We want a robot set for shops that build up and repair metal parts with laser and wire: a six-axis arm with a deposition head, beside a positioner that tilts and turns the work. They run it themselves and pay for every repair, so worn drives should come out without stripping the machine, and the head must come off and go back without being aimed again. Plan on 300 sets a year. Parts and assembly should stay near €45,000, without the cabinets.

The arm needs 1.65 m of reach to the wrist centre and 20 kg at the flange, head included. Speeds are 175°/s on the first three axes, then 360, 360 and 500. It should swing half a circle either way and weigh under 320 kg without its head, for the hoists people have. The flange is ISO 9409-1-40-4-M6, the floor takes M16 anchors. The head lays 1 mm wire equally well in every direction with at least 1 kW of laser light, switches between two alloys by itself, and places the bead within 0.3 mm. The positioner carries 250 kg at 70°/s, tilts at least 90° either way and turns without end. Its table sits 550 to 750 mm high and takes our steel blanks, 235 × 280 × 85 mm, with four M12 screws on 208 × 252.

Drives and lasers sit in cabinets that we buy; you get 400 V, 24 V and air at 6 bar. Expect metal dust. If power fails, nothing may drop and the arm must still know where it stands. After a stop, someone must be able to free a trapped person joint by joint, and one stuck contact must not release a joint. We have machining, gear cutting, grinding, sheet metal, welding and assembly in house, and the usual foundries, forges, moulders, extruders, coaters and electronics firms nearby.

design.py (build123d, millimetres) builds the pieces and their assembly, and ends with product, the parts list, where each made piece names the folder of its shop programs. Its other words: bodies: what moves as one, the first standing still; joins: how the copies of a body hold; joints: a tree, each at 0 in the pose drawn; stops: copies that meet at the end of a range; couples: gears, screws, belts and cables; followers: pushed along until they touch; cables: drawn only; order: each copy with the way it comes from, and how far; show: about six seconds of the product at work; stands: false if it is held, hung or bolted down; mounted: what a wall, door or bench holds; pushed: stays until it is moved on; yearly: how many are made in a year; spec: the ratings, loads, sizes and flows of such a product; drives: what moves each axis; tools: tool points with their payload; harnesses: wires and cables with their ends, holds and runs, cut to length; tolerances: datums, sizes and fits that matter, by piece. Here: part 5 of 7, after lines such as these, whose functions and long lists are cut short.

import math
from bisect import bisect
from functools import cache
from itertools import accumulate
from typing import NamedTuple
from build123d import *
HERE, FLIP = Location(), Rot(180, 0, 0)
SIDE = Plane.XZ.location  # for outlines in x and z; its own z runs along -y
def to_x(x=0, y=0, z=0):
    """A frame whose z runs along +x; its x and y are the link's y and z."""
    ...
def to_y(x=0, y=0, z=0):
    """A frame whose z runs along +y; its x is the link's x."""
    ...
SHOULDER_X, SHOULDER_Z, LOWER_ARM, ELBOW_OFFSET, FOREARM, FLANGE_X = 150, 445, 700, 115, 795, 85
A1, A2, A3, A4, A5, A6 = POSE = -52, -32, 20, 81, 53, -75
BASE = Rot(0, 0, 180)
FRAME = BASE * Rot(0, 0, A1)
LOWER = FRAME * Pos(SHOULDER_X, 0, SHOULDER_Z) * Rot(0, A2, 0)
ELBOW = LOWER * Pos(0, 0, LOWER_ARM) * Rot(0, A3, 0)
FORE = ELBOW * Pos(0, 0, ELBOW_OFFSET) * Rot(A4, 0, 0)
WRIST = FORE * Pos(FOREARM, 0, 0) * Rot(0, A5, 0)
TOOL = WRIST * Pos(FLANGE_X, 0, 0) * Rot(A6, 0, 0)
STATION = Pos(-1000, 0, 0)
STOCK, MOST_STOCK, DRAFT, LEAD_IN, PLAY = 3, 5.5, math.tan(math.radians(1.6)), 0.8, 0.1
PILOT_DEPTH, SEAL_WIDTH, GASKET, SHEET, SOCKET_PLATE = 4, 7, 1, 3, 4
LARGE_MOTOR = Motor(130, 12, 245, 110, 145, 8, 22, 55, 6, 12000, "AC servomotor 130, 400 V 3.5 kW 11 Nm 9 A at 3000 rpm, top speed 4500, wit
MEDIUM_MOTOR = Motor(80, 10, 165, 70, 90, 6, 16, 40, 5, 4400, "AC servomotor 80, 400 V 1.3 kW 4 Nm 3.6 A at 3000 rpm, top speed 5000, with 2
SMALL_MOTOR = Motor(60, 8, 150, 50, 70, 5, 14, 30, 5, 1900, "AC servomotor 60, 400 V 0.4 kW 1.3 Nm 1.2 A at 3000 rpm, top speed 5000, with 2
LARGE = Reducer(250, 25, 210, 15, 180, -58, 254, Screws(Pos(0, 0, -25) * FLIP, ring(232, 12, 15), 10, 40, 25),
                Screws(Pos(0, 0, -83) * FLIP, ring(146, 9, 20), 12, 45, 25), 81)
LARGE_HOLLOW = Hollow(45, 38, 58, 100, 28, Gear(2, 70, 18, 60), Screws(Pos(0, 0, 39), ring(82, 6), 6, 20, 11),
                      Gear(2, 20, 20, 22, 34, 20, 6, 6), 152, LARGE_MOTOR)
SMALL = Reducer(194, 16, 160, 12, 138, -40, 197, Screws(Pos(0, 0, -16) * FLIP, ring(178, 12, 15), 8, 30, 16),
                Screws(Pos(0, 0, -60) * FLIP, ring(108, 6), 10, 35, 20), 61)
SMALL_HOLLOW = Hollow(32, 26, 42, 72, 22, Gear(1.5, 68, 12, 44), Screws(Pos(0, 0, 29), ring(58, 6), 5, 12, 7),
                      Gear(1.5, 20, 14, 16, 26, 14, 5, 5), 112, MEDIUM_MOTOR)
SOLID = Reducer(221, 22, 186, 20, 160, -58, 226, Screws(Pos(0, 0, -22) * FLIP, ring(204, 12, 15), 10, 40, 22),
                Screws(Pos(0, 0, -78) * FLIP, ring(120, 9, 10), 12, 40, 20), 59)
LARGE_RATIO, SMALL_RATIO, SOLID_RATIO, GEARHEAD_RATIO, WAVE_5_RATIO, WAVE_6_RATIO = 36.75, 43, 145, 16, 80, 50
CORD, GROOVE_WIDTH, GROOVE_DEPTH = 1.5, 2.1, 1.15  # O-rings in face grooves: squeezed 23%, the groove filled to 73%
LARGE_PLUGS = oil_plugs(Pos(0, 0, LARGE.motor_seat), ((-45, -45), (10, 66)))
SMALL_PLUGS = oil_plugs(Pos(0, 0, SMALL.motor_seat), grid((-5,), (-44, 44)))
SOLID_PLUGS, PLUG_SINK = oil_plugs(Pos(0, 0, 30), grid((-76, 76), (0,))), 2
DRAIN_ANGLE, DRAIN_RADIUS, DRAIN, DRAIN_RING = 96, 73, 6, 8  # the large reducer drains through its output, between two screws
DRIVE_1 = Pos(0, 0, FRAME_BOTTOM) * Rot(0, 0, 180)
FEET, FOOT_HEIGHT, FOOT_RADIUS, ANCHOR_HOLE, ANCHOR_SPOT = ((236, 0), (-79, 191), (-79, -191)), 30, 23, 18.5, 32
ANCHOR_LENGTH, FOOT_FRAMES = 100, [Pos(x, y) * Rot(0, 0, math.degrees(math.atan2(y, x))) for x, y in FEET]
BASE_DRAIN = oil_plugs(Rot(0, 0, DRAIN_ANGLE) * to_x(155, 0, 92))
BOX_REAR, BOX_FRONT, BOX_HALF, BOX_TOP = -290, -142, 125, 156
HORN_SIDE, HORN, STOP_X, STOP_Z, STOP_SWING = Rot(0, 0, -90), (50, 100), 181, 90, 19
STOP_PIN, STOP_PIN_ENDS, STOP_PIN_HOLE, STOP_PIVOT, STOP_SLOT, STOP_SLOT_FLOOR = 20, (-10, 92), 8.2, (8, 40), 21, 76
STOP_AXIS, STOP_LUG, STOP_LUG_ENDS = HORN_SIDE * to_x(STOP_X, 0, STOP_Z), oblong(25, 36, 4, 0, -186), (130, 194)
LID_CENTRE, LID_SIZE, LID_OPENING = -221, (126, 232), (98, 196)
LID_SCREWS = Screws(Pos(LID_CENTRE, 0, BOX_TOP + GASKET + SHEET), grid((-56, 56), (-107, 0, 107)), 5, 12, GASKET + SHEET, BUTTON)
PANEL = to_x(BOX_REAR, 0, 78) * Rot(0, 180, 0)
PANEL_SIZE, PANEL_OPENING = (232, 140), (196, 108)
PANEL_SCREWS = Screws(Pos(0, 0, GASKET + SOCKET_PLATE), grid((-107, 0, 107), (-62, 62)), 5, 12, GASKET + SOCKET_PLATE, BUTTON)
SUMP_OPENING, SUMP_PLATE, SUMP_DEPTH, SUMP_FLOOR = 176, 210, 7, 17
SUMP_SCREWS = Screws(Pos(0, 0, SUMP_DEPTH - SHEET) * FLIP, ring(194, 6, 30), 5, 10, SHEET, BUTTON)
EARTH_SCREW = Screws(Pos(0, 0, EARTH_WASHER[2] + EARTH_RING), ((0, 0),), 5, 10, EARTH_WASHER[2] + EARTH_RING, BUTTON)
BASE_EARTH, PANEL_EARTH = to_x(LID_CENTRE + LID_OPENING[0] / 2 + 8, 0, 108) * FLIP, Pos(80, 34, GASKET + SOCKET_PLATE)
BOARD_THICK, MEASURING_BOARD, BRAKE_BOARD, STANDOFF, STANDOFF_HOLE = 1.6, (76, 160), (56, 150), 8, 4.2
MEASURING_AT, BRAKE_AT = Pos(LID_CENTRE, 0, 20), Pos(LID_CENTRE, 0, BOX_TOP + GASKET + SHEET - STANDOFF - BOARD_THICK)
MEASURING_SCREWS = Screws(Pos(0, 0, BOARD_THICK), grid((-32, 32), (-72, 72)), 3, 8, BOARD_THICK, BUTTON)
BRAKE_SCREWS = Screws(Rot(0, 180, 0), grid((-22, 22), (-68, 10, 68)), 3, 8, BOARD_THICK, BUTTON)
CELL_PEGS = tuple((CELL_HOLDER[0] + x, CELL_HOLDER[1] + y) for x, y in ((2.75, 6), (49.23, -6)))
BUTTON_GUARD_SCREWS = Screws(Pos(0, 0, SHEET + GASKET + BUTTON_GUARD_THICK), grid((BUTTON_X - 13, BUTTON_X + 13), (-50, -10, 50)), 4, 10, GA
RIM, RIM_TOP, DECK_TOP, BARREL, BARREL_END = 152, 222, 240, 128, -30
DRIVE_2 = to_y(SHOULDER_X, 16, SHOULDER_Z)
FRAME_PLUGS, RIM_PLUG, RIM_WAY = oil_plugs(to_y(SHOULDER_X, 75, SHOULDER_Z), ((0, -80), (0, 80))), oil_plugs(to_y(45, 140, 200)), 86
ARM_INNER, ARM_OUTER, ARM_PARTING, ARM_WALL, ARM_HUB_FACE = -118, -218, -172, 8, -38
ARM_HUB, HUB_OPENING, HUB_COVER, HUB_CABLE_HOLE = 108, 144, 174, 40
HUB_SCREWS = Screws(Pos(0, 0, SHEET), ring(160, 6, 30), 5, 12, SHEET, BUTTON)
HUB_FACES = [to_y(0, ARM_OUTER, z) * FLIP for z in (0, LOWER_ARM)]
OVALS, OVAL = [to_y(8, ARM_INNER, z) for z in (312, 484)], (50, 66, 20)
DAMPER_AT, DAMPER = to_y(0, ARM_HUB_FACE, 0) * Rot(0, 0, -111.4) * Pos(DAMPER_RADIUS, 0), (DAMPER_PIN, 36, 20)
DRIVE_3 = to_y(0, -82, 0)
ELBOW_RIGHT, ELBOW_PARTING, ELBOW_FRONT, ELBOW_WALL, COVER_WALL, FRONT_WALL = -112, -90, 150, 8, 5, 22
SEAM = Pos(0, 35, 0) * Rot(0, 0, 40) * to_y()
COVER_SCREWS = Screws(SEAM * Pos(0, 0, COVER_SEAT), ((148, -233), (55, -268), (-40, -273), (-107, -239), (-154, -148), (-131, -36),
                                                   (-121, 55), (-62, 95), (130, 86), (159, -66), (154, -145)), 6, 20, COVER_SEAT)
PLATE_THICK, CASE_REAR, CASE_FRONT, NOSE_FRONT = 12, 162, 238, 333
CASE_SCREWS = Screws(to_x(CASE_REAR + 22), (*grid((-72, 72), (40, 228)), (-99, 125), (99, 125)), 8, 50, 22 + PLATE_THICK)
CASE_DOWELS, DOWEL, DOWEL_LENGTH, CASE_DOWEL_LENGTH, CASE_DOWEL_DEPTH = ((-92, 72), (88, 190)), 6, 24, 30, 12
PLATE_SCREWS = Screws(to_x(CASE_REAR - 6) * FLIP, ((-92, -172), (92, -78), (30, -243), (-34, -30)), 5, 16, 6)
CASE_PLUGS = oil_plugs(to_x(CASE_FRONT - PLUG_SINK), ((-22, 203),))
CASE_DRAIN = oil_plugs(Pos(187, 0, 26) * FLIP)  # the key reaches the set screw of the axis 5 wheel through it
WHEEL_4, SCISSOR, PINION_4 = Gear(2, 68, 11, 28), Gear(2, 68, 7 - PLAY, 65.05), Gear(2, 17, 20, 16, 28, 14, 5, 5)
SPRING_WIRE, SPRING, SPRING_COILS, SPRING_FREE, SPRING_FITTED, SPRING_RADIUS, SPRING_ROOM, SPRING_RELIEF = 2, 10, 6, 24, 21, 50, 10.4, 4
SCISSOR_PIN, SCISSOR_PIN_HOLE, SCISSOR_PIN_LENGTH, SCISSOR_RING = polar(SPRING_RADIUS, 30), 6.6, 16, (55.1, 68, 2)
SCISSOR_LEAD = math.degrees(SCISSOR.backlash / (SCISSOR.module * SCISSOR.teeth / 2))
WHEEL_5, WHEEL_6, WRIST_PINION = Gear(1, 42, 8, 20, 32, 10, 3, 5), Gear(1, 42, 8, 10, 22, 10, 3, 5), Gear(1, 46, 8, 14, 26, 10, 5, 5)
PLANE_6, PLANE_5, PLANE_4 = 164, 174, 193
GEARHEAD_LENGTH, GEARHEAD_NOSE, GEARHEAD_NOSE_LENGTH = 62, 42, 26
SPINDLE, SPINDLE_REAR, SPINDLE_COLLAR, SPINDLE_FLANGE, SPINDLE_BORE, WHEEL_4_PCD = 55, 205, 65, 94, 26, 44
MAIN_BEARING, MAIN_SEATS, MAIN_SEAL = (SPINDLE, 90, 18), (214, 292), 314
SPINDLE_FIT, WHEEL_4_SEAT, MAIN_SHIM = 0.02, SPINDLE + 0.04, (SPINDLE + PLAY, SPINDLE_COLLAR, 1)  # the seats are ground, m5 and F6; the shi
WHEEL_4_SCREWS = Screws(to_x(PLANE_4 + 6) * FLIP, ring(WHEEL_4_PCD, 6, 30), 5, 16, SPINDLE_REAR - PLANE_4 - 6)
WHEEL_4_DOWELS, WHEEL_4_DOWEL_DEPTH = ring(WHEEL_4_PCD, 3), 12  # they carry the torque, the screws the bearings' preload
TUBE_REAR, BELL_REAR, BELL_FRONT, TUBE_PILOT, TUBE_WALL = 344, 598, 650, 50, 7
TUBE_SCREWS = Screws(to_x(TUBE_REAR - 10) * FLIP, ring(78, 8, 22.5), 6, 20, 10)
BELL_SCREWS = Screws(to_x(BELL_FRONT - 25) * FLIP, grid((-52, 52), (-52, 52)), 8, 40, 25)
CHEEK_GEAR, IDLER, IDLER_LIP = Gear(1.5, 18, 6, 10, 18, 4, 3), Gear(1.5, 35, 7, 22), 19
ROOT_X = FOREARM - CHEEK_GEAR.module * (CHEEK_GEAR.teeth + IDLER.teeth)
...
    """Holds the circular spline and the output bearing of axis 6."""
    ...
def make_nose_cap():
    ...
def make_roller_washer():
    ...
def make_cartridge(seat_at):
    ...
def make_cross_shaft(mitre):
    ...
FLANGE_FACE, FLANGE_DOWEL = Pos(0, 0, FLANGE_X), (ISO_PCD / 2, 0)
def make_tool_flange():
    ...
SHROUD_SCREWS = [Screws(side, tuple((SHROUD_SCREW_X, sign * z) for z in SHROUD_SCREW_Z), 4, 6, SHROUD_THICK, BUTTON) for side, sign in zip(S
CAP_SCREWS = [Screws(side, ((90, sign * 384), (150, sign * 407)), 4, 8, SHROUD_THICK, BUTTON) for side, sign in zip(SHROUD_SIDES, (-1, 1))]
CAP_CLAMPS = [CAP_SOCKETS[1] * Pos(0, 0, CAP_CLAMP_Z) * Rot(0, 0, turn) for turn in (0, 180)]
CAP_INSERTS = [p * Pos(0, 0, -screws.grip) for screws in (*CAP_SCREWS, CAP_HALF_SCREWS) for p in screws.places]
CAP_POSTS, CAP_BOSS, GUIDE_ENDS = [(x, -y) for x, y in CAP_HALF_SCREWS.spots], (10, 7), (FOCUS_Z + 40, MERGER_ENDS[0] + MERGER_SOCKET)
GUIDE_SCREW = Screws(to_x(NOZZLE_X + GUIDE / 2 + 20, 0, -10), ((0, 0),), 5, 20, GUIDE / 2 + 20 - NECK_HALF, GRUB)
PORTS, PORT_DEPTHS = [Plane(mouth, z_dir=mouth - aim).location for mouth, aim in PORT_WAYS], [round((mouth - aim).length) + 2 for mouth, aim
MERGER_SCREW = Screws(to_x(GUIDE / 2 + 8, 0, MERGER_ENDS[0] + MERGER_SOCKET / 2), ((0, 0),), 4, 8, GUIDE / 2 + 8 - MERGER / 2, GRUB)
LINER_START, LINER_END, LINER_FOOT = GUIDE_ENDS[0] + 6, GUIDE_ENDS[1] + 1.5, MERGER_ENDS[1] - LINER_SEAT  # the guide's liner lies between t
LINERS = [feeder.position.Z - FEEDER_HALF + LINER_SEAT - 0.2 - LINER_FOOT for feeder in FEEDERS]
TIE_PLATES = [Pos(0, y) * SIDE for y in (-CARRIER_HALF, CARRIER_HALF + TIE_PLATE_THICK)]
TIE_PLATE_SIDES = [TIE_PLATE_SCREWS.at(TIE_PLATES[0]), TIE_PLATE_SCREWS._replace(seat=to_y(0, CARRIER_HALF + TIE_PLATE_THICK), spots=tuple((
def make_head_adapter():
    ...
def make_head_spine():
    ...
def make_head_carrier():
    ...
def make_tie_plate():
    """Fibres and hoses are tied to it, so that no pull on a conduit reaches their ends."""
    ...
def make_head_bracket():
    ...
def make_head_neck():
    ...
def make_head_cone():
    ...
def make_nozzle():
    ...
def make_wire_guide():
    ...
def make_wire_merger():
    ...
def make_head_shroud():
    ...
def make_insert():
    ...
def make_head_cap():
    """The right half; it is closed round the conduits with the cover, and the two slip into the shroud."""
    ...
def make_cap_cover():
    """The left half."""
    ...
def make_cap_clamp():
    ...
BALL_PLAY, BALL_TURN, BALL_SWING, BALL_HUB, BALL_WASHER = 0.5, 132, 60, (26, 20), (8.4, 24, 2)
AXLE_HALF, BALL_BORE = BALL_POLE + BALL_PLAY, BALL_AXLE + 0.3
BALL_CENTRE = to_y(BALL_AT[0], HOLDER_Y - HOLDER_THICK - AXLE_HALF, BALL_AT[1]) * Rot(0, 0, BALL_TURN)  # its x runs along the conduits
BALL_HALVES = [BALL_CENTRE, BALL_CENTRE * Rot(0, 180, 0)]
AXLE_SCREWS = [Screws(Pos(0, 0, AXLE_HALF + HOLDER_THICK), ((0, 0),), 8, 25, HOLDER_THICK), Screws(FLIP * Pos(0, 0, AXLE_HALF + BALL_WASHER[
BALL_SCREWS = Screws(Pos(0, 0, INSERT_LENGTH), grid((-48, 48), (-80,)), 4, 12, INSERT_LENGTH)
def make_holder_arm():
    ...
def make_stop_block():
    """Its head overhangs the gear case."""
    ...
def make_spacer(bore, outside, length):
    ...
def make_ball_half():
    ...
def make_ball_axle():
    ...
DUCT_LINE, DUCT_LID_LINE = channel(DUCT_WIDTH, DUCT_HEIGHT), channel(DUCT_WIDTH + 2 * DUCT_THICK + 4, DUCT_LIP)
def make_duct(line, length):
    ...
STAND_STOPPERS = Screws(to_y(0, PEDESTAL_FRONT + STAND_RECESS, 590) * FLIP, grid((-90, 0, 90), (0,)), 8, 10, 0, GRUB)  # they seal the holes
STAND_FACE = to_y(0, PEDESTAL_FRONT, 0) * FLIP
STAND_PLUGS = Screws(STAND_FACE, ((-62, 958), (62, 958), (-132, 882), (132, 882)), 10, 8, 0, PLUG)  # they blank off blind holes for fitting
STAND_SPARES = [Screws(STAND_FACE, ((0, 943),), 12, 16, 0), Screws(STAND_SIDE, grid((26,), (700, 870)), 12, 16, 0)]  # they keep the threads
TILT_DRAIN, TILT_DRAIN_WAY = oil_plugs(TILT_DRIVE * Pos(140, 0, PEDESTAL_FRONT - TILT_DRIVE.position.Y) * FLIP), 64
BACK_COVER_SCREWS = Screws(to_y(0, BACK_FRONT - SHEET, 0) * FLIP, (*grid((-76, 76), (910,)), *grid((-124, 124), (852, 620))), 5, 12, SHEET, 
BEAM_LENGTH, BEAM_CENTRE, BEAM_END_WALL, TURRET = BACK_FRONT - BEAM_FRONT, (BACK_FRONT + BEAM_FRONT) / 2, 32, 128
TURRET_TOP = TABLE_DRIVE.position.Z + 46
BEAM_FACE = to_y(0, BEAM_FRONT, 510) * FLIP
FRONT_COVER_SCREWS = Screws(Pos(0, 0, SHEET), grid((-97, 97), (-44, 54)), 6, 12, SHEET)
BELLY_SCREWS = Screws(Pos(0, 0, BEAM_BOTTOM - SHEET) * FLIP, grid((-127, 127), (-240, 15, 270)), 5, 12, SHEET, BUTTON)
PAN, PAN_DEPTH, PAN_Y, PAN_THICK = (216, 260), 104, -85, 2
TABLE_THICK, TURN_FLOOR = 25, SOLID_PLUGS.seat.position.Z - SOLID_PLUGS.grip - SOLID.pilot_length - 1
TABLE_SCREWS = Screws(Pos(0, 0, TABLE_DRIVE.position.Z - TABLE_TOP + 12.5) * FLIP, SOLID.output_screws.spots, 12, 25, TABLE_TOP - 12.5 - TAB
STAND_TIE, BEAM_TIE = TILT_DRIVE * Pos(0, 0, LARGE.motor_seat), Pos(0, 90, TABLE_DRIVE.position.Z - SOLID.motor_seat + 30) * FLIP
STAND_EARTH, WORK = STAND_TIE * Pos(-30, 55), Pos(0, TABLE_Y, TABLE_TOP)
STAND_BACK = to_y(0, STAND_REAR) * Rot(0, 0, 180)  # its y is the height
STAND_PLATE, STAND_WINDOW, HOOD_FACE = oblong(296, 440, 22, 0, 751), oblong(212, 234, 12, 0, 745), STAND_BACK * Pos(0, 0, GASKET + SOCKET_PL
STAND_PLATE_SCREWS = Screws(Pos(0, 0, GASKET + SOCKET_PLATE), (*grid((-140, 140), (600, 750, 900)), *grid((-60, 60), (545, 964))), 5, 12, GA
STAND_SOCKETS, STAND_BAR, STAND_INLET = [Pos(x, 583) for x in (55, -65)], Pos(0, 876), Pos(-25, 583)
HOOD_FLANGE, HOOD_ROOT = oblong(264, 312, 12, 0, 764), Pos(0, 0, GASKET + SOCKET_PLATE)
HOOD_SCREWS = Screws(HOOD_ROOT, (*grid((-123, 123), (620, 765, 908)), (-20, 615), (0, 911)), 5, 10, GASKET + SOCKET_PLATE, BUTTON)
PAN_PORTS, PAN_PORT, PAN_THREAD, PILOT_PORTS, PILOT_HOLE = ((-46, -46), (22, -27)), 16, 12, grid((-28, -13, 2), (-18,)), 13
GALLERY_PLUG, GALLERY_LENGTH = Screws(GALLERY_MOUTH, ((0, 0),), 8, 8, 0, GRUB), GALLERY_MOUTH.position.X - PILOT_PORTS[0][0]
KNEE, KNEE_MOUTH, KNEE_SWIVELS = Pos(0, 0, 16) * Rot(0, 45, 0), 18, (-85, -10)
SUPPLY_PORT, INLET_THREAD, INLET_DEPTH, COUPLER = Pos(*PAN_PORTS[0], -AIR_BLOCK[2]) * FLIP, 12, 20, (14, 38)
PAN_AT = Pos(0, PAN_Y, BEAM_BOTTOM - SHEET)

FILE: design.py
# ---- Witness marks: the two of an axis stand in line at its zero, which tells the motor's turn and resets the revolution count ----
MARKS = {"Base": [HORN_SIDE * Pos(165.5, 0, BOX_TOP)], "Turning frame": [HORN_SIDE * to_x(RIM, 0, 188), to_x(SHOULDER_X + BARREL - 0.5, -18, SHOULDER_Z)],
         "Lower arm": [to_x(ARM_HUB - 4.5, -48, 0), to_y(0, ARM_INNER - 2, LOWER_ARM - 116)], "Elbow housing": [Pos(0, -103, -106.5) * FLIP],
         "Gear case": [Pos(320, 0, 44) * FLIP], "Forearm": [Pos(TUBE_REAR + 8, 0, -SPINDLE_FLANGE / 2) * FLIP], "Fork": [Pos(FOREARM, FORK_GAP + 13, CHEEK_RADIUS)],
         "Tilt housing": [Rot(-30, 0, 0) * Pos(0, 0, TILT_RADIUS)], "Wrist nose": [to_y(0, NOSE / 2, NOSE_END - 5)], "Tool flange": [to_y(0, ISO_PILOT / 2, FLANGE_X - 4)],
         "Tilt stand": [STAND_FACE * Pos(0, 964)], "Cradle back": [Pos(0, BACK_REAR - 14, BACK_TOP - 1.5)],
         "Cradle beam": [to_y(0, TABLE_Y - TURRET + 1, TURRET_TOP - 10) * FLIP], "Table": [to_y(0, -TABLE / 2, -TABLE_THICK / 2) * FLIP]}


# ---- Where the drives sit ----
class Drive(NamedTuple):
    """A main axis. The kinds name its reducer and its motor."""

    joint: str
    at: Location
    output: Location
    kind: str
    number: int
    motor_kind: str
    motor_number: int
    motor_turn: int
    housing: str
    driven: str
    ratio: float

    @property
    def reducer(self):
        return REDUCERS[self.kind][0]

    @property
    def hollow(self):
        return REDUCERS[self.kind][1]

    @property
    def stator(self):
        return self.at * motor_place(self.reducer, self.hollow) * Rot(0, 0, self.motor_turn)

    @property
    def rotor(self):
        return self.at * (rotor_place(self.reducer, self.hollow) if self.hollow else motor_place(self.reducer))


REDUCERS = {"Large": (LARGE, LARGE_HOLLOW), "Small": (SMALL, SMALL_HOLLOW), "Solid": (SOLID, None)}
MOTORS = {"Large": LARGE_MOTOR, "Medium": MEDIUM_MOTOR, "Small": SMALL_MOTOR}
AXIS_1 = Drive("axis 1", FRAME * DRIVE_1, BASE * DRIVE_1, "Large", 1, "Large", 1, 90, "frame", "base", -LARGE_RATIO)
AXIS_2 = Drive("axis 2", FRAME * DRIVE_2, LOWER * OUTPUT_2, "Solid", 1, "Large", 2, 180, "frame", "lower arm", SOLID_RATIO)
AXIS_3 = Drive("axis 3", ELBOW * DRIVE_3, LOWER * OUTPUT_3, "Small", 1, "Medium", 1, 90, "elbow", "lower arm", -SMALL_RATIO)
TILT = Drive("tilt", STATION * TILT_DRIVE, STATION * TILT_DRIVE, "Large", 2, "Large", 3, 180, "base", "cradle", LARGE_RATIO)
TURN = Drive("turn", STATION * TABLE_DRIVE, STATION * TABLE_DRIVE, "Solid", 2, "Medium", 2, 90, "cradle", "table", SOLID_RATIO)
DRIVES, LARGE_DRIVES, SOLID_DRIVES = (AXIS_1, AXIS_2, AXIS_3, TILT, TURN), (AXIS_1, TILT), (AXIS_2, TURN)

# The wrist's gear trains: each frame is a shaft, turned so that its teeth are in mesh
AXIS_4 = FORE * to_x()
SHAFT_5 = SHAFT_6 = FORE * NESTED * Rot(0, 0, A4 - 90)
WHEEL_4_AT, WHEEL_5_AT = AXIS_4 * Pos(0, 0, PLANE_4), SHAFT_5 * Pos(0, 0, ROOT_X - PLANE_5) * FLIP
WHEEL_6_AT = SHAFT_6 * Pos(0, 0, ROOT_X - PLANE_6 - WHEEL_6.width)
GEARHEAD = ELBOW * WRIST_MOTORS[4]
GEARHEAD_SHAFT = meshed(WHEEL_4_AT, WHEEL_4.teeth, GEARHEAD, PINION_4.teeth)
ROTOR_5 = meshed(WHEEL_5_AT, WHEEL_5.teeth, ELBOW * WRIST_MOTORS[5], WRIST_PINION.teeth)
ROTOR_6 = meshed(WHEEL_6_AT, WHEEL_6.teeth, ELBOW * WRIST_MOTORS[6], WRIST_PINION.teeth)
PINION_4_AT = GEARHEAD_SHAFT * Pos(0, 0, PLANE_4 + PINION_4.width - 1 - ELBOW_FRONT) * FLIP
WRIST_PINIONS = [rotor * Pos(0, 0, plane + WRIST_PINION.width - ELBOW_FRONT) * FLIP for rotor, plane in ((ROTOR_5, PLANE_5), (ROTOR_6, PLANE_6))]
CROSS_SHAFT_5 = meshed(SHAFT_5, LARGE_MITRE["teeth"], FORE * CROSS_5, LARGE_MITRE["teeth"])
CROSS_SHAFT_6 = meshed(SHAFT_6, SMALL_MITRE["teeth"], FORE * CROSS_6, SMALL_MITRE["teeth"])
IDLERS = [meshed(shaft, CHEEK_GEAR.teeth, FORE * root * Pos(IDLER_X - ROOT_X, 0), IDLER.teeth) for shaft, root in ((CROSS_SHAFT_5, CROSS_5), (CROSS_SHAFT_6, CROSS_6))]
WAVE_5_SHAFT = meshed(IDLERS[0], IDLER.teeth, FORE * CHEEK_5, CHEEK_GEAR.teeth)
TRUNNION_SHAFT = meshed(IDLERS[1], IDLER.teeth, FORE * CHEEK_6, CHEEK_GEAR.teeth)
WAVE_6_SHAFT = meshed(TRUNNION_SHAFT, SMALL_MITRE["teeth"], WRIST * to_x(), SMALL_MITRE["teeth"])
EARTHS = [BASE * BASE_EARTH, STATION * STAND_EARTH, LOWER * ARM_EARTH, BASE * PANEL * PANEL_EARTH]
CHEEK_SHAFTS = {"cross shaft 5": CROSS_SHAFT_5, "cross shaft 6": CROSS_SHAFT_6, "trunnion shaft": TRUNNION_SHAFT, "wave generator 5": WAVE_5_SHAFT}
CARTRIDGES = (FORE * CROSS_5, FORE * CROSS_6, WRIST * TRUNNION)
TILT_HUB, WRIST_NOSE, TOOL_FLANGE = WRIST * to_y(), WRIST * to_x(), TOOL * to_x(-FLANGE_X)
CROSS_BEARINGS = [*(at * Pos(0, 0, z) for at in CARTRIDGES for z in CROSS_SEATS), *(TILT_HUB * Pos(0, 0, z) for z in GENERATOR_SEATS), *(at * Pos(0, 0, IDLER_Z) for at in IDLERS)]
SHAFT_ENDS = [*CHEEK_SHAFTS.values(), WAVE_6_SHAFT * GENERATOR_6_END]
SMALL_MITRES = (SHAFT_6, CROSS_SHAFT_6, TRUNNION_SHAFT, WAVE_6_SHAFT)
CHEEK_COVERS = [FORE * root * Pos(-ROOT_X, 0) for root in (CROSS_5, CROSS_6)]
CROSS_SHAFTS = ((CROSS_SHAFT_5, LARGE_MITRE), (CROSS_SHAFT_6, SMALL_MITRE), (TRUNNION_SHAFT, SMALL_MITRE))
KEYS = [*(at * Pos(0, 0, CHEEK_KEY) for at, _ in CROSS_SHAFTS), *(at * Pos(0, 0, mitre_key(mitre)) for at, mitre in CROSS_SHAFTS),
        *(SHAFT_5 * Pos((HOLLOW_SHAFT - CROSS_SHAFT) / 2, 0, z) for z in HOLLOW_KEYS), *(SHAFT_6 * Pos(0, 0, z) for z in CENTRAL_KEYS),
        *(WAVE_6_SHAFT * Pos(0, 0, z) for z in GENERATOR_6_KEYS)]
STATORS = {"Large": [AXIS_1.stator, AXIS_2.stator, TILT.stator], "Medium": [AXIS_3.stator, TURN.stator],
           "Small": [GEARHEAD * GEARHEAD_MOTOR * Rot(0, 0, -90), ELBOW * WRIST_MOTORS[5] * Rot(0, 0, 90), ELBOW * WRIST_MOTORS[6]]}
ROTORS = {"Large": [AXIS_1.rotor, AXIS_2.rotor, TILT.rotor], "Medium": [AXIS_3.rotor, TURN.rotor], "Small": [GEARHEAD * Pos(0, 0, -GEARHEAD_LENGTH), ROTOR_5, ROTOR_6]}

TIE_BRACKETS = (ELBOW * ELBOW_TIE, STATION * STAND_TIE, STATION * BEAM_TIE)
ANCHORS = [BASE * Pos(x, y, FOOT_HEIGHT) for x, y in FEET] + [STATION * Pos(x, y, FLOOR_PLATE_THICK) for x, y in FLOOR_ANCHORS]
SOCKETS = {"Power socket": (BASE * PANEL * POWER_SOCKET, STATION * HOOD_FACE * STAND_SOCKETS[0]), "Signal socket": (BASE * PANEL * SIGNAL_SOCKET, STATION * HOOD_FACE * STAND_SOCKETS[1])}
EARTH_BARS, HOOD = (BASE * PANEL * EARTH_BAR_AT, STATION * HOOD_FACE * STAND_BAR), STATION * HOOD_FACE * HOOD_ROOT
HOLDER = ELBOW * Pos(0, HOLDER_Y, 0) * SIDE
LID, MERGER_AT, WIRE_PATHS = BASE * Pos(LID_CENTRE, 0, BOX_TOP + GASKET), TOOL * Pos(NOZZLE_X, 0), [TOOL * Pos(NOZZLE_X, feeder.position.Y) for feeder in FEEDERS]
OPTICS, FEED_ROLLS = [TOOL * CONE * beam for beam in BEAMS], [TOOL * feeder * FEED_ROLL for feeder in FEEDERS]
PAN_ENDS = [STATION * PAN_AT * Pos(0, y, 0) * SIDE for y in (-PAN[1] / 2, PAN[1] / 2 + SHEET)]
HOSE_UNIONS = [PAN_ENDS[0] * Pos(*port, SHEET) * Rot(0, 0, swivel) for port, swivel in zip(PAN_PORTS, KNEE_SWIVELS)]
PILOT_UNIONS = [PAN_ENDS[0] * Pos(*port) for port in PILOT_PORTS]

AIR_INLET, SUPPLY_UNION, PILOT_DROPS = STATION * HOOD_FACE * STAND_INLET, PAN_ENDS[0] * SUPPLY_PORT, (100, 128, 112)
COUPLERS = [at * Pos(16, -drop, 52) * Rot(-90, 0, 0) for at, drop in zip(PILOT_UNIONS, PILOT_DROPS)]
BALL_INSERTS = [ELBOW * BALL_HALVES[1] * p * Pos(0, 0, -BALL_SCREWS.grip) for p in BALL_SCREWS.places]


def placed(screws, *frames):
    return [screws.at(frame) for frame in frames]


SCREWS = {
    **{f"{kind} case screw": placed(reducer.case_screws, *(d.at for d in DRIVES if d.kind == kind)) for kind, (reducer, _) in REDUCERS.items()},
    "Large output screw": placed(LARGE.output_screws, AXIS_1.output, TILT.output),
    "Small output screw": placed(SMALL.output_screws, AXIS_3.output),
    "Solid output screw": placed(SOLID.output_screws, AXIS_2.output),
    "Table screw": placed(TABLE_SCREWS, TURN.output),
    "Large wheel screw": placed(LARGE_HOLLOW.wheel_screws, AXIS_1.at, TILT.at),
    "Small wheel screw": placed(SMALL_HOLLOW.wheel_screws, AXIS_3.at),
    "Large pinion screw": placed(LARGE_HOLLOW.pinion.set_screw, *(d.at * pinion_place(LARGE_HOLLOW) for d in LARGE_DRIVES)),
    "Small pinion screw": placed(SMALL_HOLLOW.pinion.set_screw, AXIS_3.at * pinion_place(SMALL_HOLLOW)),
    **{f"{kind} motor screw": placed(motor.screws, *STATORS[kind]) for kind, motor in MOTORS.items()},
    "Sump screw": placed(SUMP_SCREWS, BASE),
    "Lid screw": placed(LID_SCREWS, BASE),
    "Button guard screw": placed(BUTTON_GUARD_SCREWS, LID),
    "Panel screw": placed(PANEL_SCREWS, BASE * PANEL),
    "Power socket screw": placed(POWER_SCREWS, *SOCKETS["Power socket"]),
    "Signal socket screw": placed(SIGNAL_SCREWS, *SOCKETS["Signal socket"]),
    "Board screw": [MEASURING_SCREWS.at(BASE * MEASURING_AT), BRAKE_SCREWS.at(BASE * BRAKE_AT)],
    "Earth screw": placed(EARTH_SCREW, *EARTHS),
    "Earth bar screw": placed(EARTH_BAR_SCREWS, *EARTH_BARS),
    "Oil plug": [*placed(FRAME_PLUGS, FRAME), *placed(RIM_PLUG, FRAME), *placed(CASE_PLUGS, ELBOW), *placed(CASE_DRAIN, ELBOW),
                 *placed(SMALL_PLUGS, AXIS_3.at), *placed(LARGE_PLUGS, TILT.at), *placed(SOLID_PLUGS, TURN.at),
                 *placed(BASE_DRAIN, BASE), *placed(TILT_DRAIN, STATION), *placed(CHEEK_PLUG, *CHEEK_COVERS)],
    "Blanking plug": placed(STAND_PLUGS, STATION),
    "Guard screw": placed(GUARD_SCREWS, FRAME),
    "Stay screw": placed(STAY_SCREWS, FRAME),
    "Tie bracket screw": placed(TIE_SCREWS, *TIE_BRACKETS),
    "Hub screw": placed(HUB_SCREWS, *(LOWER * face for face in HUB_FACES)),
    "Oval cap screw": placed(OVAL_SCREWS, *(LOWER * oval for oval in OVALS)),
    "Cover screw": placed(COVER_SCREWS, ELBOW),
    "Gear case screw": placed(CASE_SCREWS, ELBOW),
    "Motor plate screw": placed(PLATE_SCREWS, ELBOW),
    "Gearhead screw": placed(SMALL_MOTOR.screws, GEARHEAD),
    "Axis 4 wheel screw": placed(WHEEL_4_SCREWS, FORE),
    "Gear set screw": [PINION_4.set_screw.at(PINION_4_AT), *placed(WRIST_PINION.set_screw, *WRIST_PINIONS), WHEEL_5.set_screw.at(WHEEL_5_AT), WHEEL_6.set_screw.at(WHEEL_6_AT)],
    "Large mitre screw": [mitre_screw(LARGE_MITRE, HOLLOW_SHAFT).at(SHAFT_5), mitre_screw(LARGE_MITRE, CROSS_SHAFT).at(CROSS_SHAFT_5)],
    "Small mitre screw": placed(mitre_screw(SMALL_MITRE, CROSS_SHAFT), *SMALL_MITRES),
    "Tube screw": placed(TUBE_SCREWS, FORE),
    "Bell screw": placed(BELL_SCREWS, FORE),
    "Cartridge screw": placed(cartridge_screws(ROOT_SEAT), *CARTRIDGES[:2]),
    "Trunnion screw": placed(cartridge_screws(TILT_HALF), CARTRIDGES[2]),
    "Cheek gear screw": placed(GEAR_SCREW, *SHAFT_ENDS),
    "Cheek screw": placed(CHEEK_SCREWS, *CHEEK_COVERS),
    "Wave 5 screw": placed(WAVE_5_SCREWS, FORE * CHEEK_5),
    "Tilt screw": placed(TILT_SCREWS, TILT_HUB),
    "Input carrier screw": placed(INPUT_SCREWS, WRIST_NOSE),
    "Wave 6 screw": placed(WAVE_6_SCREWS, WRIST_NOSE),
    "Nose screw": placed(NOSE_SCREWS, WRIST_NOSE),
    "Nose cap screw": placed(NOSE_CAP_SCREWS, WRIST_NOSE),
    "Flange screw": placed(FLANGE_SCREWS, TOOL_FLANGE),
    "Adapter screw": placed(ADAPTER_SCREWS, TOOL),
    "Spine screw": placed(SPINE_SCREWS, TOOL),
    "Carrier screw": placed(CARRIER_SCREWS, TOOL),
    "Bracket screw": placed(BRACKET_SCREWS, TOOL),
    "Neck screw": placed(NECK_BRACKET_SCREWS, TOOL),
    "Cone screw": placed(NECK_SCREWS, TOOL),
    "Guide screw": placed(GUIDE_SCREW, TOOL),
    "Pull screw": placed(PULL_SCREWS, *OPTICS),
    "Push screw": placed(PUSH_SCREWS, *OPTICS),
    "Merger screw": placed(MERGER_SCREW, MERGER_AT),
    "Tie plate screw": [screws.at(TOOL) for screws in TIE_PLATE_SIDES],
    "Feeder screw": placed(FEEDER_SCREWS, *(TOOL * feeder for feeder in FEEDERS)),
    "Shroud screw": [screws.at(TOOL) for screws in SHROUD_SCREWS],
    "Cap screw": [screws.at(TOOL) for screws in CAP_SCREWS],
    "Cap cover screw": placed(CAP_HALF_SCREWS, TOOL),
    "Stop screw": placed(STOP_SCREWS, ELBOW),
    "Holder screw": placed(HOLDER_SCREWS, ELBOW),
    "Inner axle screw": placed(AXLE_SCREWS[0], ELBOW * BALL_CENTRE),
    "Outer axle screw": placed(AXLE_SCREWS[1], ELBOW * BALL_CENTRE),
    "Ball half screw": placed(BALL_SCREWS, ELBOW * BALL_HALVES[1]),
    "Lead-through screw": placed(LEAD_THROUGH_SCREWS, WALL_PLATE_AT),
    "Stand screw": placed(STAND_SCREWS, STATION),
    "Release box screw": placed(RELEASE_BOX_SCREWS, STATION * RELEASE_BOX_AT),
    "Stand stopper": placed(STAND_STOPPERS, STATION),
    "Stand spare screw": [screws.at(STATION) for screws in STAND_SPARES],
    "Stand plate screw": placed(STAND_PLATE_SCREWS, STATION * STAND_BACK),
    "Hood screw": placed(HOOD_SCREWS, STATION * HOOD_FACE),
    "Beam screw": placed(BEAM_SCREWS, STATION),
    "Back cover screw": placed(BACK_COVER_SCREWS, STATION),
    "Front cover screw": placed(FRONT_COVER_SCREWS, STATION * BEAM_FACE),
    "Belly screw": placed(BELLY_SCREWS, STATION),
    "Gallery plug": placed(GALLERY_PLUG, PAN_ENDS[0]),
    "Build plate screw": placed(BLOCK_SCREWS, STATION * WORK),
}


def fitted(name):
    return [place * make_screw(s.kind, s.d, s.length) for s in SCREWS[name] for place in s.places]


if __name__ == "__main__":
    assembly = Compound(children=[
        BASE * make_base(),  # Base-1
        BASE * Pos(0, 0, SUMP_DEPTH - SHEET) * make_sump_plate(),  # Sump plate-1
        BASE * Pos(LID_CENTRE, 0, BOX_TOP) * make_gasket(LID_SIZE, LID_OPENING, LID_SCREWS),  # Lid gasket-1
        LID * make_base_lid(),  # Base lid-1
        LID * Pos(0, 0, SHEET) * make_button_membrane(),  # Button membrane-1
        LID * Pos(0, 0, SHEET + GASKET) * make_button_guard(),  # Button guard-1
        BASE * HORN_SIDE * Pos(STOP_X, 0, STOP_Z) * Rot(STOP_SWING, 0, 0) * make_stop_pin(),  # Stop pin-1
        BASE * STOP_AXIS * Pos(0, 0, -STOP_PIVOT[1] / 2) * make_pin(*STOP_PIVOT),  # Stop pivot-1
        BASE * PANEL * make_gasket(PANEL_SIZE, PANEL_OPENING, PANEL_SCREWS),  # Panel gasket-1
        BASE * PANEL * Pos(0, 0, GASKET) * make_connector_plate(),  # Connector plate-1
        BASE * MEASURING_AT * make_board(MEASURING_BOARD, MEASURING_SCREWS, CELL_PEGS),  # Measuring board-1
        BASE * BRAKE_AT * make_board(BRAKE_BOARD, BRAKE_SCREWS),  # Brake board-1
        *each(make_standoff(), [BASE * BRAKE_AT * p for p in BRAKE_SCREWS.places], Pos(0, 0, -BOARD_THICK - STANDOFF)),  # Standoff
        *each(make_power_socket(), SOCKETS["Power socket"]),  # Power socket
        *each(make_signal_socket(), SOCKETS["Signal socket"]),  # Signal socket
        *each(make_earth_bar(), EARTH_BARS),  # Earth bar
        *each(make_anchor(ANCHOR_LENGTH), ANCHORS, Pos(0, 0, ANCHOR_LENGTH - FOOT_HEIGHT)),  # Anchor
        *each(make_ring(17, 30, 3), ANCHORS),  # Anchor washer
        *each(make_nut(), ANCHORS, Pos(0, 0, 3)),  # Anchor nut
        FRAME * make_frame(),  # Turning frame-1
        FRAME * Pos(0, 0, MOTOR_1_SEAT) * make_sleeve_cap(),  # Sleeve cap-1
        FRAME * make_cable_guard(),  # Cable guard-1
        FRAME * to_y(GUARD_NOTCH[0], GUARD_Y, GUARD_NOTCH[1]) * make_guard_clamp(),  # Guard clamp-1
        FRAME * make_harness_stay(),  # Harness stay-1
        *each(make_tie_bracket(), TIE_BRACKETS),  # Tie bracket
        LOWER * make_lower_arm(),  # Lower arm-1
        LOWER * HUB_FACES[0] * make_hub_cover(HUB_CABLE_HOLE),  # Lower hub cover-1
        LOWER * HUB_FACES[0] * make_hub_grommet(),  # Hub grommet-1
        LOWER * HUB_FACES[1] * make_hub_cover(),  # Upper hub cover-1
        *each(make_oval_cap(), [LOWER * oval for oval in OVALS]),  # Oval cap
        LOWER * DAMPER_AT * make_damper(),  # Damper-1
        LOWER * DAMPER_AT * make_damper_pin(),  # Damper pin-1
        ELBOW * make_elbow_housing(),  # Elbow housing-1
        ELBOW * SEAM * Pos(0, 0, -GASKET) * make_cover_gasket(),  # Cover gasket-1
        ELBOW * SEAM * make_elbow_cover(),  # Elbow cover-1
        ELBOW * make_motor_plate(),  # Motor plate-1
        ELBOW * make_gear_case(),  # Gear case-1
        *each(make_pin(DOWEL, CASE_DOWEL_LENGTH), [ELBOW * to_x(CASE_REAR + CASE_DOWEL_DEPTH - CASE_DOWEL_LENGTH, y, z) for y, z in CASE_DOWELS]),  # Case dowel

        *each(make_reducer_case(LARGE), [d.at for d in LARGE_DRIVES]),  # Large reducer case
        *each(make_reducer_output(LARGE, LARGE_HOLLOW), [d.output for d in LARGE_DRIVES]),  # Large reducer output
        *each(make_hollow_input(LARGE, LARGE_HOLLOW), [d.at for d in LARGE_DRIVES]),  # Large reducer input
        *each(make_centre_wheel(LARGE_HOLLOW), [d.at for d in LARGE_DRIVES], wheel_place(LARGE_HOLLOW)),  # Large centre wheel
        *each(make_gear(LARGE_HOLLOW.pinion), [d.at for d in LARGE_DRIVES], pinion_place(LARGE_HOLLOW)),  # Large pinion
        *each(make_sleeve(LARGE, LARGE_HOLLOW), [d.output for d in LARGE_DRIVES]),  # Large sleeve
        *each(make_lip_seal(LARGE_HOLLOW.sleeve, LARGE_HOLLOW.seal), [d.at for d in LARGE_DRIVES], seal_place(LARGE_HOLLOW)),  # Large sleeve seal
        AXIS_3.at * make_reducer_case(SMALL),  # Small reducer case-1
        AXIS_3.output * make_reducer_output(SMALL, SMALL_HOLLOW),  # Small reducer output-1
        AXIS_3.at * make_hollow_input(SMALL, SMALL_HOLLOW),  # Small reducer input-1
        AXIS_3.at * wheel_place(SMALL_HOLLOW) * make_centre_wheel(SMALL_HOLLOW),  # Small centre wheel-1
        AXIS_3.at * pinion_place(SMALL_HOLLOW) * make_gear(SMALL_HOLLOW.pinion),  # Small pinion-1
        AXIS_3.output * make_sleeve(SMALL, SMALL_HOLLOW),  # Small sleeve-1
        AXIS_3.at * seal_place(SMALL_HOLLOW) * make_lip_seal(SMALL_HOLLOW.sleeve, SMALL_HOLLOW.seal),  # Small sleeve seal-1
        *each(make_reducer_case(SOLID), [d.at for d in SOLID_DRIVES]),  # Solid reducer case
        *each(make_reducer_output(SOLID), [d.output for d in SOLID_DRIVES]),  # Solid reducer output
        AXIS_2.at * make_solid_input(LARGE_MOTOR),  # Axis 2 input gear-1
        TURN.at * make_solid_input(MEDIUM_MOTOR),  # Turn input gear-1
        *each(make_motor_stator(LARGE_MOTOR), STATORS["Large"]),  # Large motor stator
        *each(make_motor_rotor(LARGE_MOTOR), ROTORS["Large"]),  # Large motor rotor
        *each(make_motor_brake(LARGE_MOTOR), STATORS["Large"], brake_place(LARGE_MOTOR)),  # Large motor brake
        *each(make_motor_resolver(LARGE_MOTOR), STATORS["Large"], resolver_place(LARGE_MOTOR)),  # Large motor resolver
        *each(make_motor_cover(LARGE_MOTOR), STATORS["Large"]),  # Large motor cover
        *each(make_motor_stator(MEDIUM_MOTOR), STATORS["Medium"]),  # Medium motor stator
        *each(make_motor_rotor(MEDIUM_MOTOR), ROTORS["Medium"]),  # Medium motor rotor
        *each(make_motor_brake(MEDIUM_MOTOR), STATORS["Medium"], brake_place(MEDIUM_MOTOR)),  # Medium motor brake
        *each(make_motor_resolver(MEDIUM_MOTOR), STATORS["Medium"], resolver_place(MEDIUM_MOTOR)),  # Medium motor resolver
        *each(make_motor_cover(MEDIUM_MOTOR), STATORS["Medium"]),  # Medium motor cover
        *each(make_motor_stator(SMALL_MOTOR), STATORS["Small"]),  # Small motor stator
        *each(make_motor_rotor(SMALL_MOTOR), ROTORS["Small"]),  # Small motor rotor
        *each(make_motor_brake(SMALL_MOTOR), STATORS["Small"], brake_place(SMALL_MOTOR)),  # Small motor brake
        *each(make_motor_resolver(SMALL_MOTOR), STATORS["Small"], resolver_place(SMALL_MOTOR)),  # Small motor resolver
        *each(make_motor_cover(SMALL_MOTOR), STATORS["Small"]),  # Small motor cover

        *each(make_o_ring(pilot_ring(LARGE_MOTOR.pilot)), STATORS["Large"], IN_GROOVE),  # Large motor O-ring
        *each(make_o_ring(pilot_ring(MEDIUM_MOTOR.pilot)), STATORS["Medium"], IN_GROOVE),  # Medium motor O-ring
        *each(make_o_ring(pilot_ring(SMALL_MOTOR.pilot)), STATORS["Small"], IN_GROOVE),  # Small motor O-ring
        *each(make_o_ring(pilot_ring(LARGE.pilot)), [d.at for d in LARGE_DRIVES], IN_GROOVE),  # Large case O-ring
        *each(make_o_ring(pilot_ring(SOLID.pilot)), [d.at for d in SOLID_DRIVES], IN_GROOVE),  # Solid case O-ring
        AXIS_3.at * IN_GROOVE * make_o_ring(pilot_ring(SMALL.pilot)),  # Small case O-ring-1
        *each(make_o_ring(collar_ring(LARGE_HOLLOW)), [d.output * Pos(0, 0, LARGE.output_face) * FLIP for d in LARGE_DRIVES], IN_GROOVE),  # Large sleeve O-ring
        AXIS_3.output * Pos(0, 0, SMALL.output_face) * FLIP * IN_GROOVE * make_o_ring(collar_ring(SMALL_HOLLOW)),  # Small sleeve O-ring-1
        GEARHEAD * IN_GROOVE * make_o_ring(pilot_ring(GEARHEAD_NOSE)),  # Gearhead O-ring-1
        *each(make_o_ring(DRAIN_RING), [d.output * DRAIN_WAY * Pos(0, 0, LARGE.output_face) * FLIP for d in LARGE_DRIVES], IN_GROOVE),  # Drain O-ring
        FORE * to_x(BELL_FRONT) * FLIP * IN_GROOVE * make_o_ring(BELL_RING),  # Bell O-ring-1

        GEARHEAD * make_gearhead_housing(),  # Gearhead housing-1
        GEARHEAD_SHAFT * make_gearhead_output(),  # Gearhead output-1
        GEARHEAD * make_gearhead_input(),  # Gearhead input-1
        PINION_4_AT * make_gear(PINION_4),  # Axis 4 pinion-1
        *each(make_gear(WRIST_PINION), WRIST_PINIONS),  # Wrist pinion
        WHEEL_4_AT * make_wheel_4(),  # Axis 4 wheel-1
        WHEEL_4_AT * Pos(0, 0, WHEEL_4.width + PLAY / 2) * Rot(0, 0, SCISSOR_LEAD) * make_scissor_wheel(),  # Scissor wheel-1
        *each(make_spacer(SPRING - 2 * SPRING_WIRE, SPRING, SPRING_FITTED), [WHEEL_4_AT * at for at in WHEEL_4_POCKETS], to_y(0, -SPRING_FITTED / 2)),  # Scissor spring
        WHEEL_4_AT * Pos(*SCISSOR_PIN, 1) * make_pin(DOWEL, SCISSOR_PIN_LENGTH),  # Scissor pin-1
        WHEEL_4_AT * Pos(0, 0, WHEEL_4_LENGTH) * make_ring(*SCISSOR_RING),  # Scissor ring-1
        *each(make_pin(DOWEL, DOWEL_LENGTH), [AXIS_4 * Pos(*p, SPINDLE_REAR + WHEEL_4_DOWEL_DEPTH - DOWEL_LENGTH) for p in WHEEL_4_DOWELS]),  # Wheel dowel
        WHEEL_5_AT * make_gear(WHEEL_5),  # Axis 5 wheel-1
        WHEEL_6_AT * make_gear(WHEEL_6),  # Axis 6 wheel-1
        AXIS_4 * make_spindle(),  # Spindle-1
        *each(make_inner_ring(*MAIN_BEARING), [AXIS_4 * Pos(0, 0, x) for x in MAIN_SEATS]),  # Main bearing inner ring
        *each(make_outer_ring(*MAIN_BEARING), [AXIS_4 * Pos(0, 0, x) for x in MAIN_SEATS]),  # Main bearing outer ring
        AXIS_4 * Pos(0, 0, MAIN_SEAL) * make_lip_seal(SPINDLE_COLLAR, MAIN_BEARING[1]),  # Spindle seal-1
        AXIS_4 * Pos(0, 0, REAR_SEAL_X) * make_lip_seal(*REAR_SEAL),  # Rear seal-1
        AXIS_4 * Pos(0, 0, FRONT_SEAL_X) * FLIP * make_lip_seal(*FRONT_SEAL),  # Front seal-1
        *each(make_lip_seal(*INNER_SEAL), [SHAFT_5 * mouth for mouth in HOLLOW_MOUTHS], Pos(0, 0, INNER_SEAL[2] - BUSH_SEAT) * FLIP),  # Inner seal
        FORE * CHEEK_6 * Pos(0, 0, TRUNNION_SEAL_Z) * FLIP * make_lip_seal(*TRUNNION_SEAL),  # Trunnion seal-1
        AXIS_4 * Pos(0, 0, MAIN_SEATS[0] - MAIN_SHIM[2]) * make_ring(*MAIN_SHIM),  # Main bearing shim-1
        FORE * make_forearm(),  # Forearm-1
        SHAFT_5 * make_hollow_shaft(),  # Hollow shaft-1
        SHAFT_6 * make_central_shaft(),  # Central shaft-1
        *each(make_bush(), [SHAFT_5 * Pos(0, 0, HOLLOW_SHAFT_ENDS[0]), SHAFT_5 * Pos(0, 0, HOLLOW_SHAFT_ENDS[1]) * FLIP]),  # Bush
        SHAFT_5 * HOLLOW_MOUTHS[0] * Pos(0, 0, -STEADY_SEAT) * make_ring(*STEADY),  # Steady bush-1
        AXIS_4 * Pos(0, 0, SPINDLE_REAR) * make_inner_ring(*REAR_BEARING),  # Rear bearing inner ring-1
        AXIS_4 * Pos(0, 0, SPINDLE_REAR) * make_outer_ring(*REAR_BEARING),  # Rear bearing outer ring-1
        AXIS_4 * Pos(0, 0, FRONT_BEARING_X) * make_inner_ring(*FRONT_BEARING),  # Front bearing inner ring-1
        AXIS_4 * Pos(0, 0, FRONT_BEARING_X) * make_outer_ring(*FRONT_BEARING),  # Front bearing outer ring-1
        FORE * make_fork(),  # Fork-1
        SHAFT_5 * make_mitre_gear(LARGE_MITRE, HOLLOW_SHAFT),  # Hollow mitre gear-1
        CROSS_SHAFT_5 * make_mitre_gear(LARGE_MITRE, CROSS_SHAFT),  # Large mitre gear-1
        *each(make_mitre_gear(SMALL_MITRE, CROSS_SHAFT), SMALL_MITRES),  # Small mitre gear
        *each(make_cartridge(ROOT_SEAT), CARTRIDGES[:2]),  # Cartridge
        CARTRIDGES[2] * make_cartridge(TILT_HALF),  # Trunnion-1
        *each(make_inner_ring(*CROSS_BEARING), CROSS_BEARINGS),  # Cross bearing inner ring
        *each(make_outer_ring(*CROSS_BEARING), CROSS_BEARINGS),  # Cross bearing outer ring
        *each(make_ring(*CROSS_SPACER), [CROSS_BEARINGS[k] for k in (0, 2, 4, 7)], Pos(0, 0, CROSS_BEARING[2])),  # Cross spacer
        CARTRIDGES[2] * Pos(0, 0, TRUNNION_SEAT) * make_inner_ring(*TRUNNION_BEARING),  # Trunnion bearing inner ring-1
        CARTRIDGES[2] * Pos(0, 0, TRUNNION_SEAT) * make_outer_ring(*TRUNNION_BEARING),  # Trunnion bearing outer ring-1
        CARTRIDGES[2] * Pos(0, 0, CARTRIDGE_END - TRUNNION_SHIM[2]) * make_ring(*TRUNNION_SHIM),  # Trunnion shim-1
        CROSS_SHAFT_5 * make_cross_shaft(LARGE_MITRE),  # Short cross shaft-1
        *each(make_cross_shaft(SMALL_MITRE), [CROSS_SHAFT_6, TRUNNION_SHAFT]),  # Long cross shaft
        *each(make_key(), KEYS),  # Key
        *each(make_ring(*GEAR_SPACER), CARTRIDGES, Pos(0, 0, CARTRIDGE_END)),  # Gear spacer
        *each(make_gear(CHEEK_GEAR), CHEEK_SHAFTS.values(), Pos(0, 0, GEAR_FACE) * FLIP),  # Cheek gear
        *each(make_ring(4.3, 12, 1), SHAFT_ENDS, Pos(0, 0, GEAR_FACE)),  # Cheek gear washer
        *each(make_idler(), IDLERS, Pos(0, 0, IDLER_Z)),  # Cheek idler
        *each(make_idler_axle(), IDLERS),  # Idler axle
        *each(make_cheek_cover(), CHEEK_COVERS, Pos(0, 0, CHEEK_FACE)),  # Cheek cover
        *each(make_pin(*CHEEK_DOWEL), [at * Pos(*p) for at in CHEEK_COVERS for p in CHEEK_DOWELS], Pos(0, 0, CHEEK_FACE - CHEEK_DOWEL_DEPTH)),  # Cheek dowel
        WRIST * make_tilt_housing(),  # Tilt housing-1
        TILT_HUB * make_tilt_hub(),  # Tilt hub-1
        TILT_HUB * Pos(0, 0, HUB_SEAT) * make_inner_ring(*HUB_BEARING),  # Hub bearing inner ring-1
        TILT_HUB * Pos(0, 0, HUB_SEAT) * make_outer_ring(*HUB_BEARING),  # Hub bearing outer ring-1
        FORE * CHEEK_5 * Pos(0, 0, HUB_SEAL_FLOOR + HUB_SEAL[2]) * FLIP * make_lip_seal(*HUB_SEAL),  # Hub seal-1
        FORE * CHEEK_5 * make_wave_5_spline(),  # Wave 5 spline-1
        TILT_HUB * make_wave_5_flexspline(),  # Wave 5 flexspline-1
        WAVE_5_SHAFT * make_wave_5_generator(),  # Wave 5 generator-1
        WAVE_5_SHAFT * make_generator_shaft(GENERATOR_5_SECTION, [GENERATOR_5_KEY], LONG_KEY),  # Generator 5 shaft-1
        WAVE_5_SHAFT * Pos(0, 0, GENERATOR_5_KEY) * make_key(LONG_KEY),  # Long key-1
        WRIST_NOSE * make_input_carrier(),  # Input carrier-1
        *each(make_inner_ring(*INPUT_BEARING), [WRIST_NOSE * Pos(0, 0, z) for z in INPUT_SEATS]),  # Input bearing inner ring
        *each(make_outer_ring(*INPUT_BEARING), [WRIST_NOSE * Pos(0, 0, z) for z in INPUT_SEATS]),  # Input bearing outer ring
        *each(make_ring(*INPUT_SPACER), [WRIST_NOSE * Pos(0, 0, z + INPUT_BEARING[2]) for z in INPUT_SEATS]),  # Input spacer
        WAVE_6_SHAFT * make_generator_shaft(GENERATOR_6_SECTION, GENERATOR_6_KEYS, end=GENERATOR_6_END),  # Generator 6 shaft-1
        WAVE_6_SHAFT * make_wave_6_generator(),  # Wave 6 generator-1
        WRIST_NOSE * make_wave_6_spline(),  # Wave 6 spline-1
        TOOL_FLANGE * make_wave_6_flexspline(),  # Wave 6 flexspline-1
        WRIST_NOSE * make_wrist_nose(),  # Wrist nose-1
        WRIST_NOSE * Pos(0, 0, ROLLER_SEAT) * make_inner_ring(*ROLLER),  # Roller bearing inner ring-1
        WRIST_NOSE * Pos(0, 0, ROLLER_SEAT) * make_outer_ring(*ROLLER),  # Roller bearing outer ring-1
        TOOL_FLANGE * Pos(0, 0, WAVE_6_FACE) * make_roller_washer(),  # Roller washer-1
        WRIST_NOSE * make_nose_cap(),  # Nose cap-1
        WRIST_NOSE * Pos(0, 0, ROLLER_END + 1) * make_lip_seal(*FLANGE_SEAL),  # Flange seal-1
        TOOL_FLANGE * make_tool_flange(),  # Tool flange-1
        TOOL * to_x(0.5 - FLANGE_THICK, *FLANGE_DOWEL) * make_pin(DOWEL, HEAD_DOWEL_LENGTH),  # Flange dowel-1

        TOOL * make_head_adapter(),  # Head adapter-1
        *each(make_pin(DOWEL, HEAD_DOWEL_LENGTH), [TOOL * to_x(ADAPTER_THICK + SPINE_WALL - HEAD_DOWEL_LENGTH, *p) for p in HEAD_DOWELS]),  # Head dowel
        TOOL * make_head_spine(),  # Head spine-1
        *each(make_spacer(*SPINE_SPACER), [TOOL * p for p in SPINE_SCREWS.places], Pos(0, 0, -CARRIER_THICK - SPINE_SPACER[2])),  # Spine spacer
        TOOL * make_head_carrier(),  # Head carrier-1
        TOOL * make_head_bracket(),  # Head bracket-1
        TOOL * make_head_neck(),  # Head neck-1
        TOOL * CONE * make_head_cone(),  # Head cone-1
        *each(make_optic(), OPTICS),  # Focusing optic
        *each(make_cover_glass(), OPTICS, Pos(0, 0, OPTIC_FLOOR)),  # Cover glass
        *each(make_o_ring(GLASS_RING), OPTICS, Pos(0, 0, OPTIC_FLOOR + GLASS + GROOVE_DEPTH) * IN_GROOVE),  # Glass O-ring
        *each(make_head_union(), [TOOL * CONE * port for port in PORTS]),  # Head union
        TOOL * CONE * make_nozzle(),  # Nozzle-1
        TOOL * Pos(NOZZLE_X, 0) * make_wire_guide(),  # Wire guide-1
        TOOL * Pos(NOZZLE_X, 0, GUIDE_ENDS[0]) * make_contact_tip(),  # Contact tip-1
        TOOL * Pos(NOZZLE_X, 0, LINER_START) * make_liner(LINER_END - LINER_START),  # Wire liner-1
        MERGER_AT * make_wire_merger(),  # Wire merger-1
        WIRE_PATHS[0] * Pos(0, 0, LINER_FOOT) * make_liner(LINERS[0]),  # Short feeder liner-1
        WIRE_PATHS[1] * Pos(0, 0, LINER_FOOT) * make_liner(LINERS[1]),  # Long feeder liner-1
        *each(make_tie_plate(), [TOOL * side for side in TIE_PLATES]),  # Tie plate
        *each(make_feeder_body(), [TOOL * feeder for feeder in FEEDERS]),  # Feeder body
        *each(make_feed_roll(), FEED_ROLLS),  # Feed roll
        TOOL * make_head_shroud(),  # Head shroud-1
        TOOL * make_head_cap(),  # Head cap-1
        TOOL * make_cap_cover(),  # Cap cover-1
        *each(make_cap_clamp(), [TOOL * at for at in CAP_CLAMPS]),  # Cap clamp
        *each(make_insert(), [*(TOOL * at for at in CAP_INSERTS), *BALL_INSERTS]),  # Insert
        HOLDER * make_holder_arm(),  # Holder arm-1
        ELBOW * make_stop_block(),  # Stop block-1
        *each(make_pin(*STOP_DOWEL), [ELBOW * at for at in STOP_DOWELS], Pos(0, 0, -STOP_DOWEL[1] / 2)),  # Stop dowel
        *each(make_ring(*STOP_WASHER), [ELBOW * p for p in STOP_SCREWS.places], Pos(0, 0, -STOP_WASHER[2])),  # Stop washer
        *each(make_spacer(*HOLDER_POST), [ELBOW * p for p in HOLDER_SCREWS.places], Pos(0, 0, -HOLDER_SCREWS.grip)),  # Holder post
        *each(make_ring(*HOLDER_WASHER), [ELBOW * p for p in HOLDER_SCREWS.places], Pos(0, 0, -HOLDER_WASHER[2])),  # Holder washer
        *each(make_buffer(), [ELBOW * stud.seat for stud in BUFFER_STUDS]),  # Buffer
        *each(make_ball_half(), [ELBOW * at for at in BALL_HALVES]),  # Ball half
        ELBOW * BALL_CENTRE * make_ball_axle(),  # Ball axle-1
        ELBOW * BALL_HALVES[1] * Pos(0, 0, AXLE_HALF) * make_ring(*BALL_WASHER),  # Axle washer-1
        Pos(DUCT_ENDS[0], DUCT_Y) * make_duct(DUCT_LINE, DUCT_ENDS[1] - DUCT_ENDS[0]),  # Duct-1
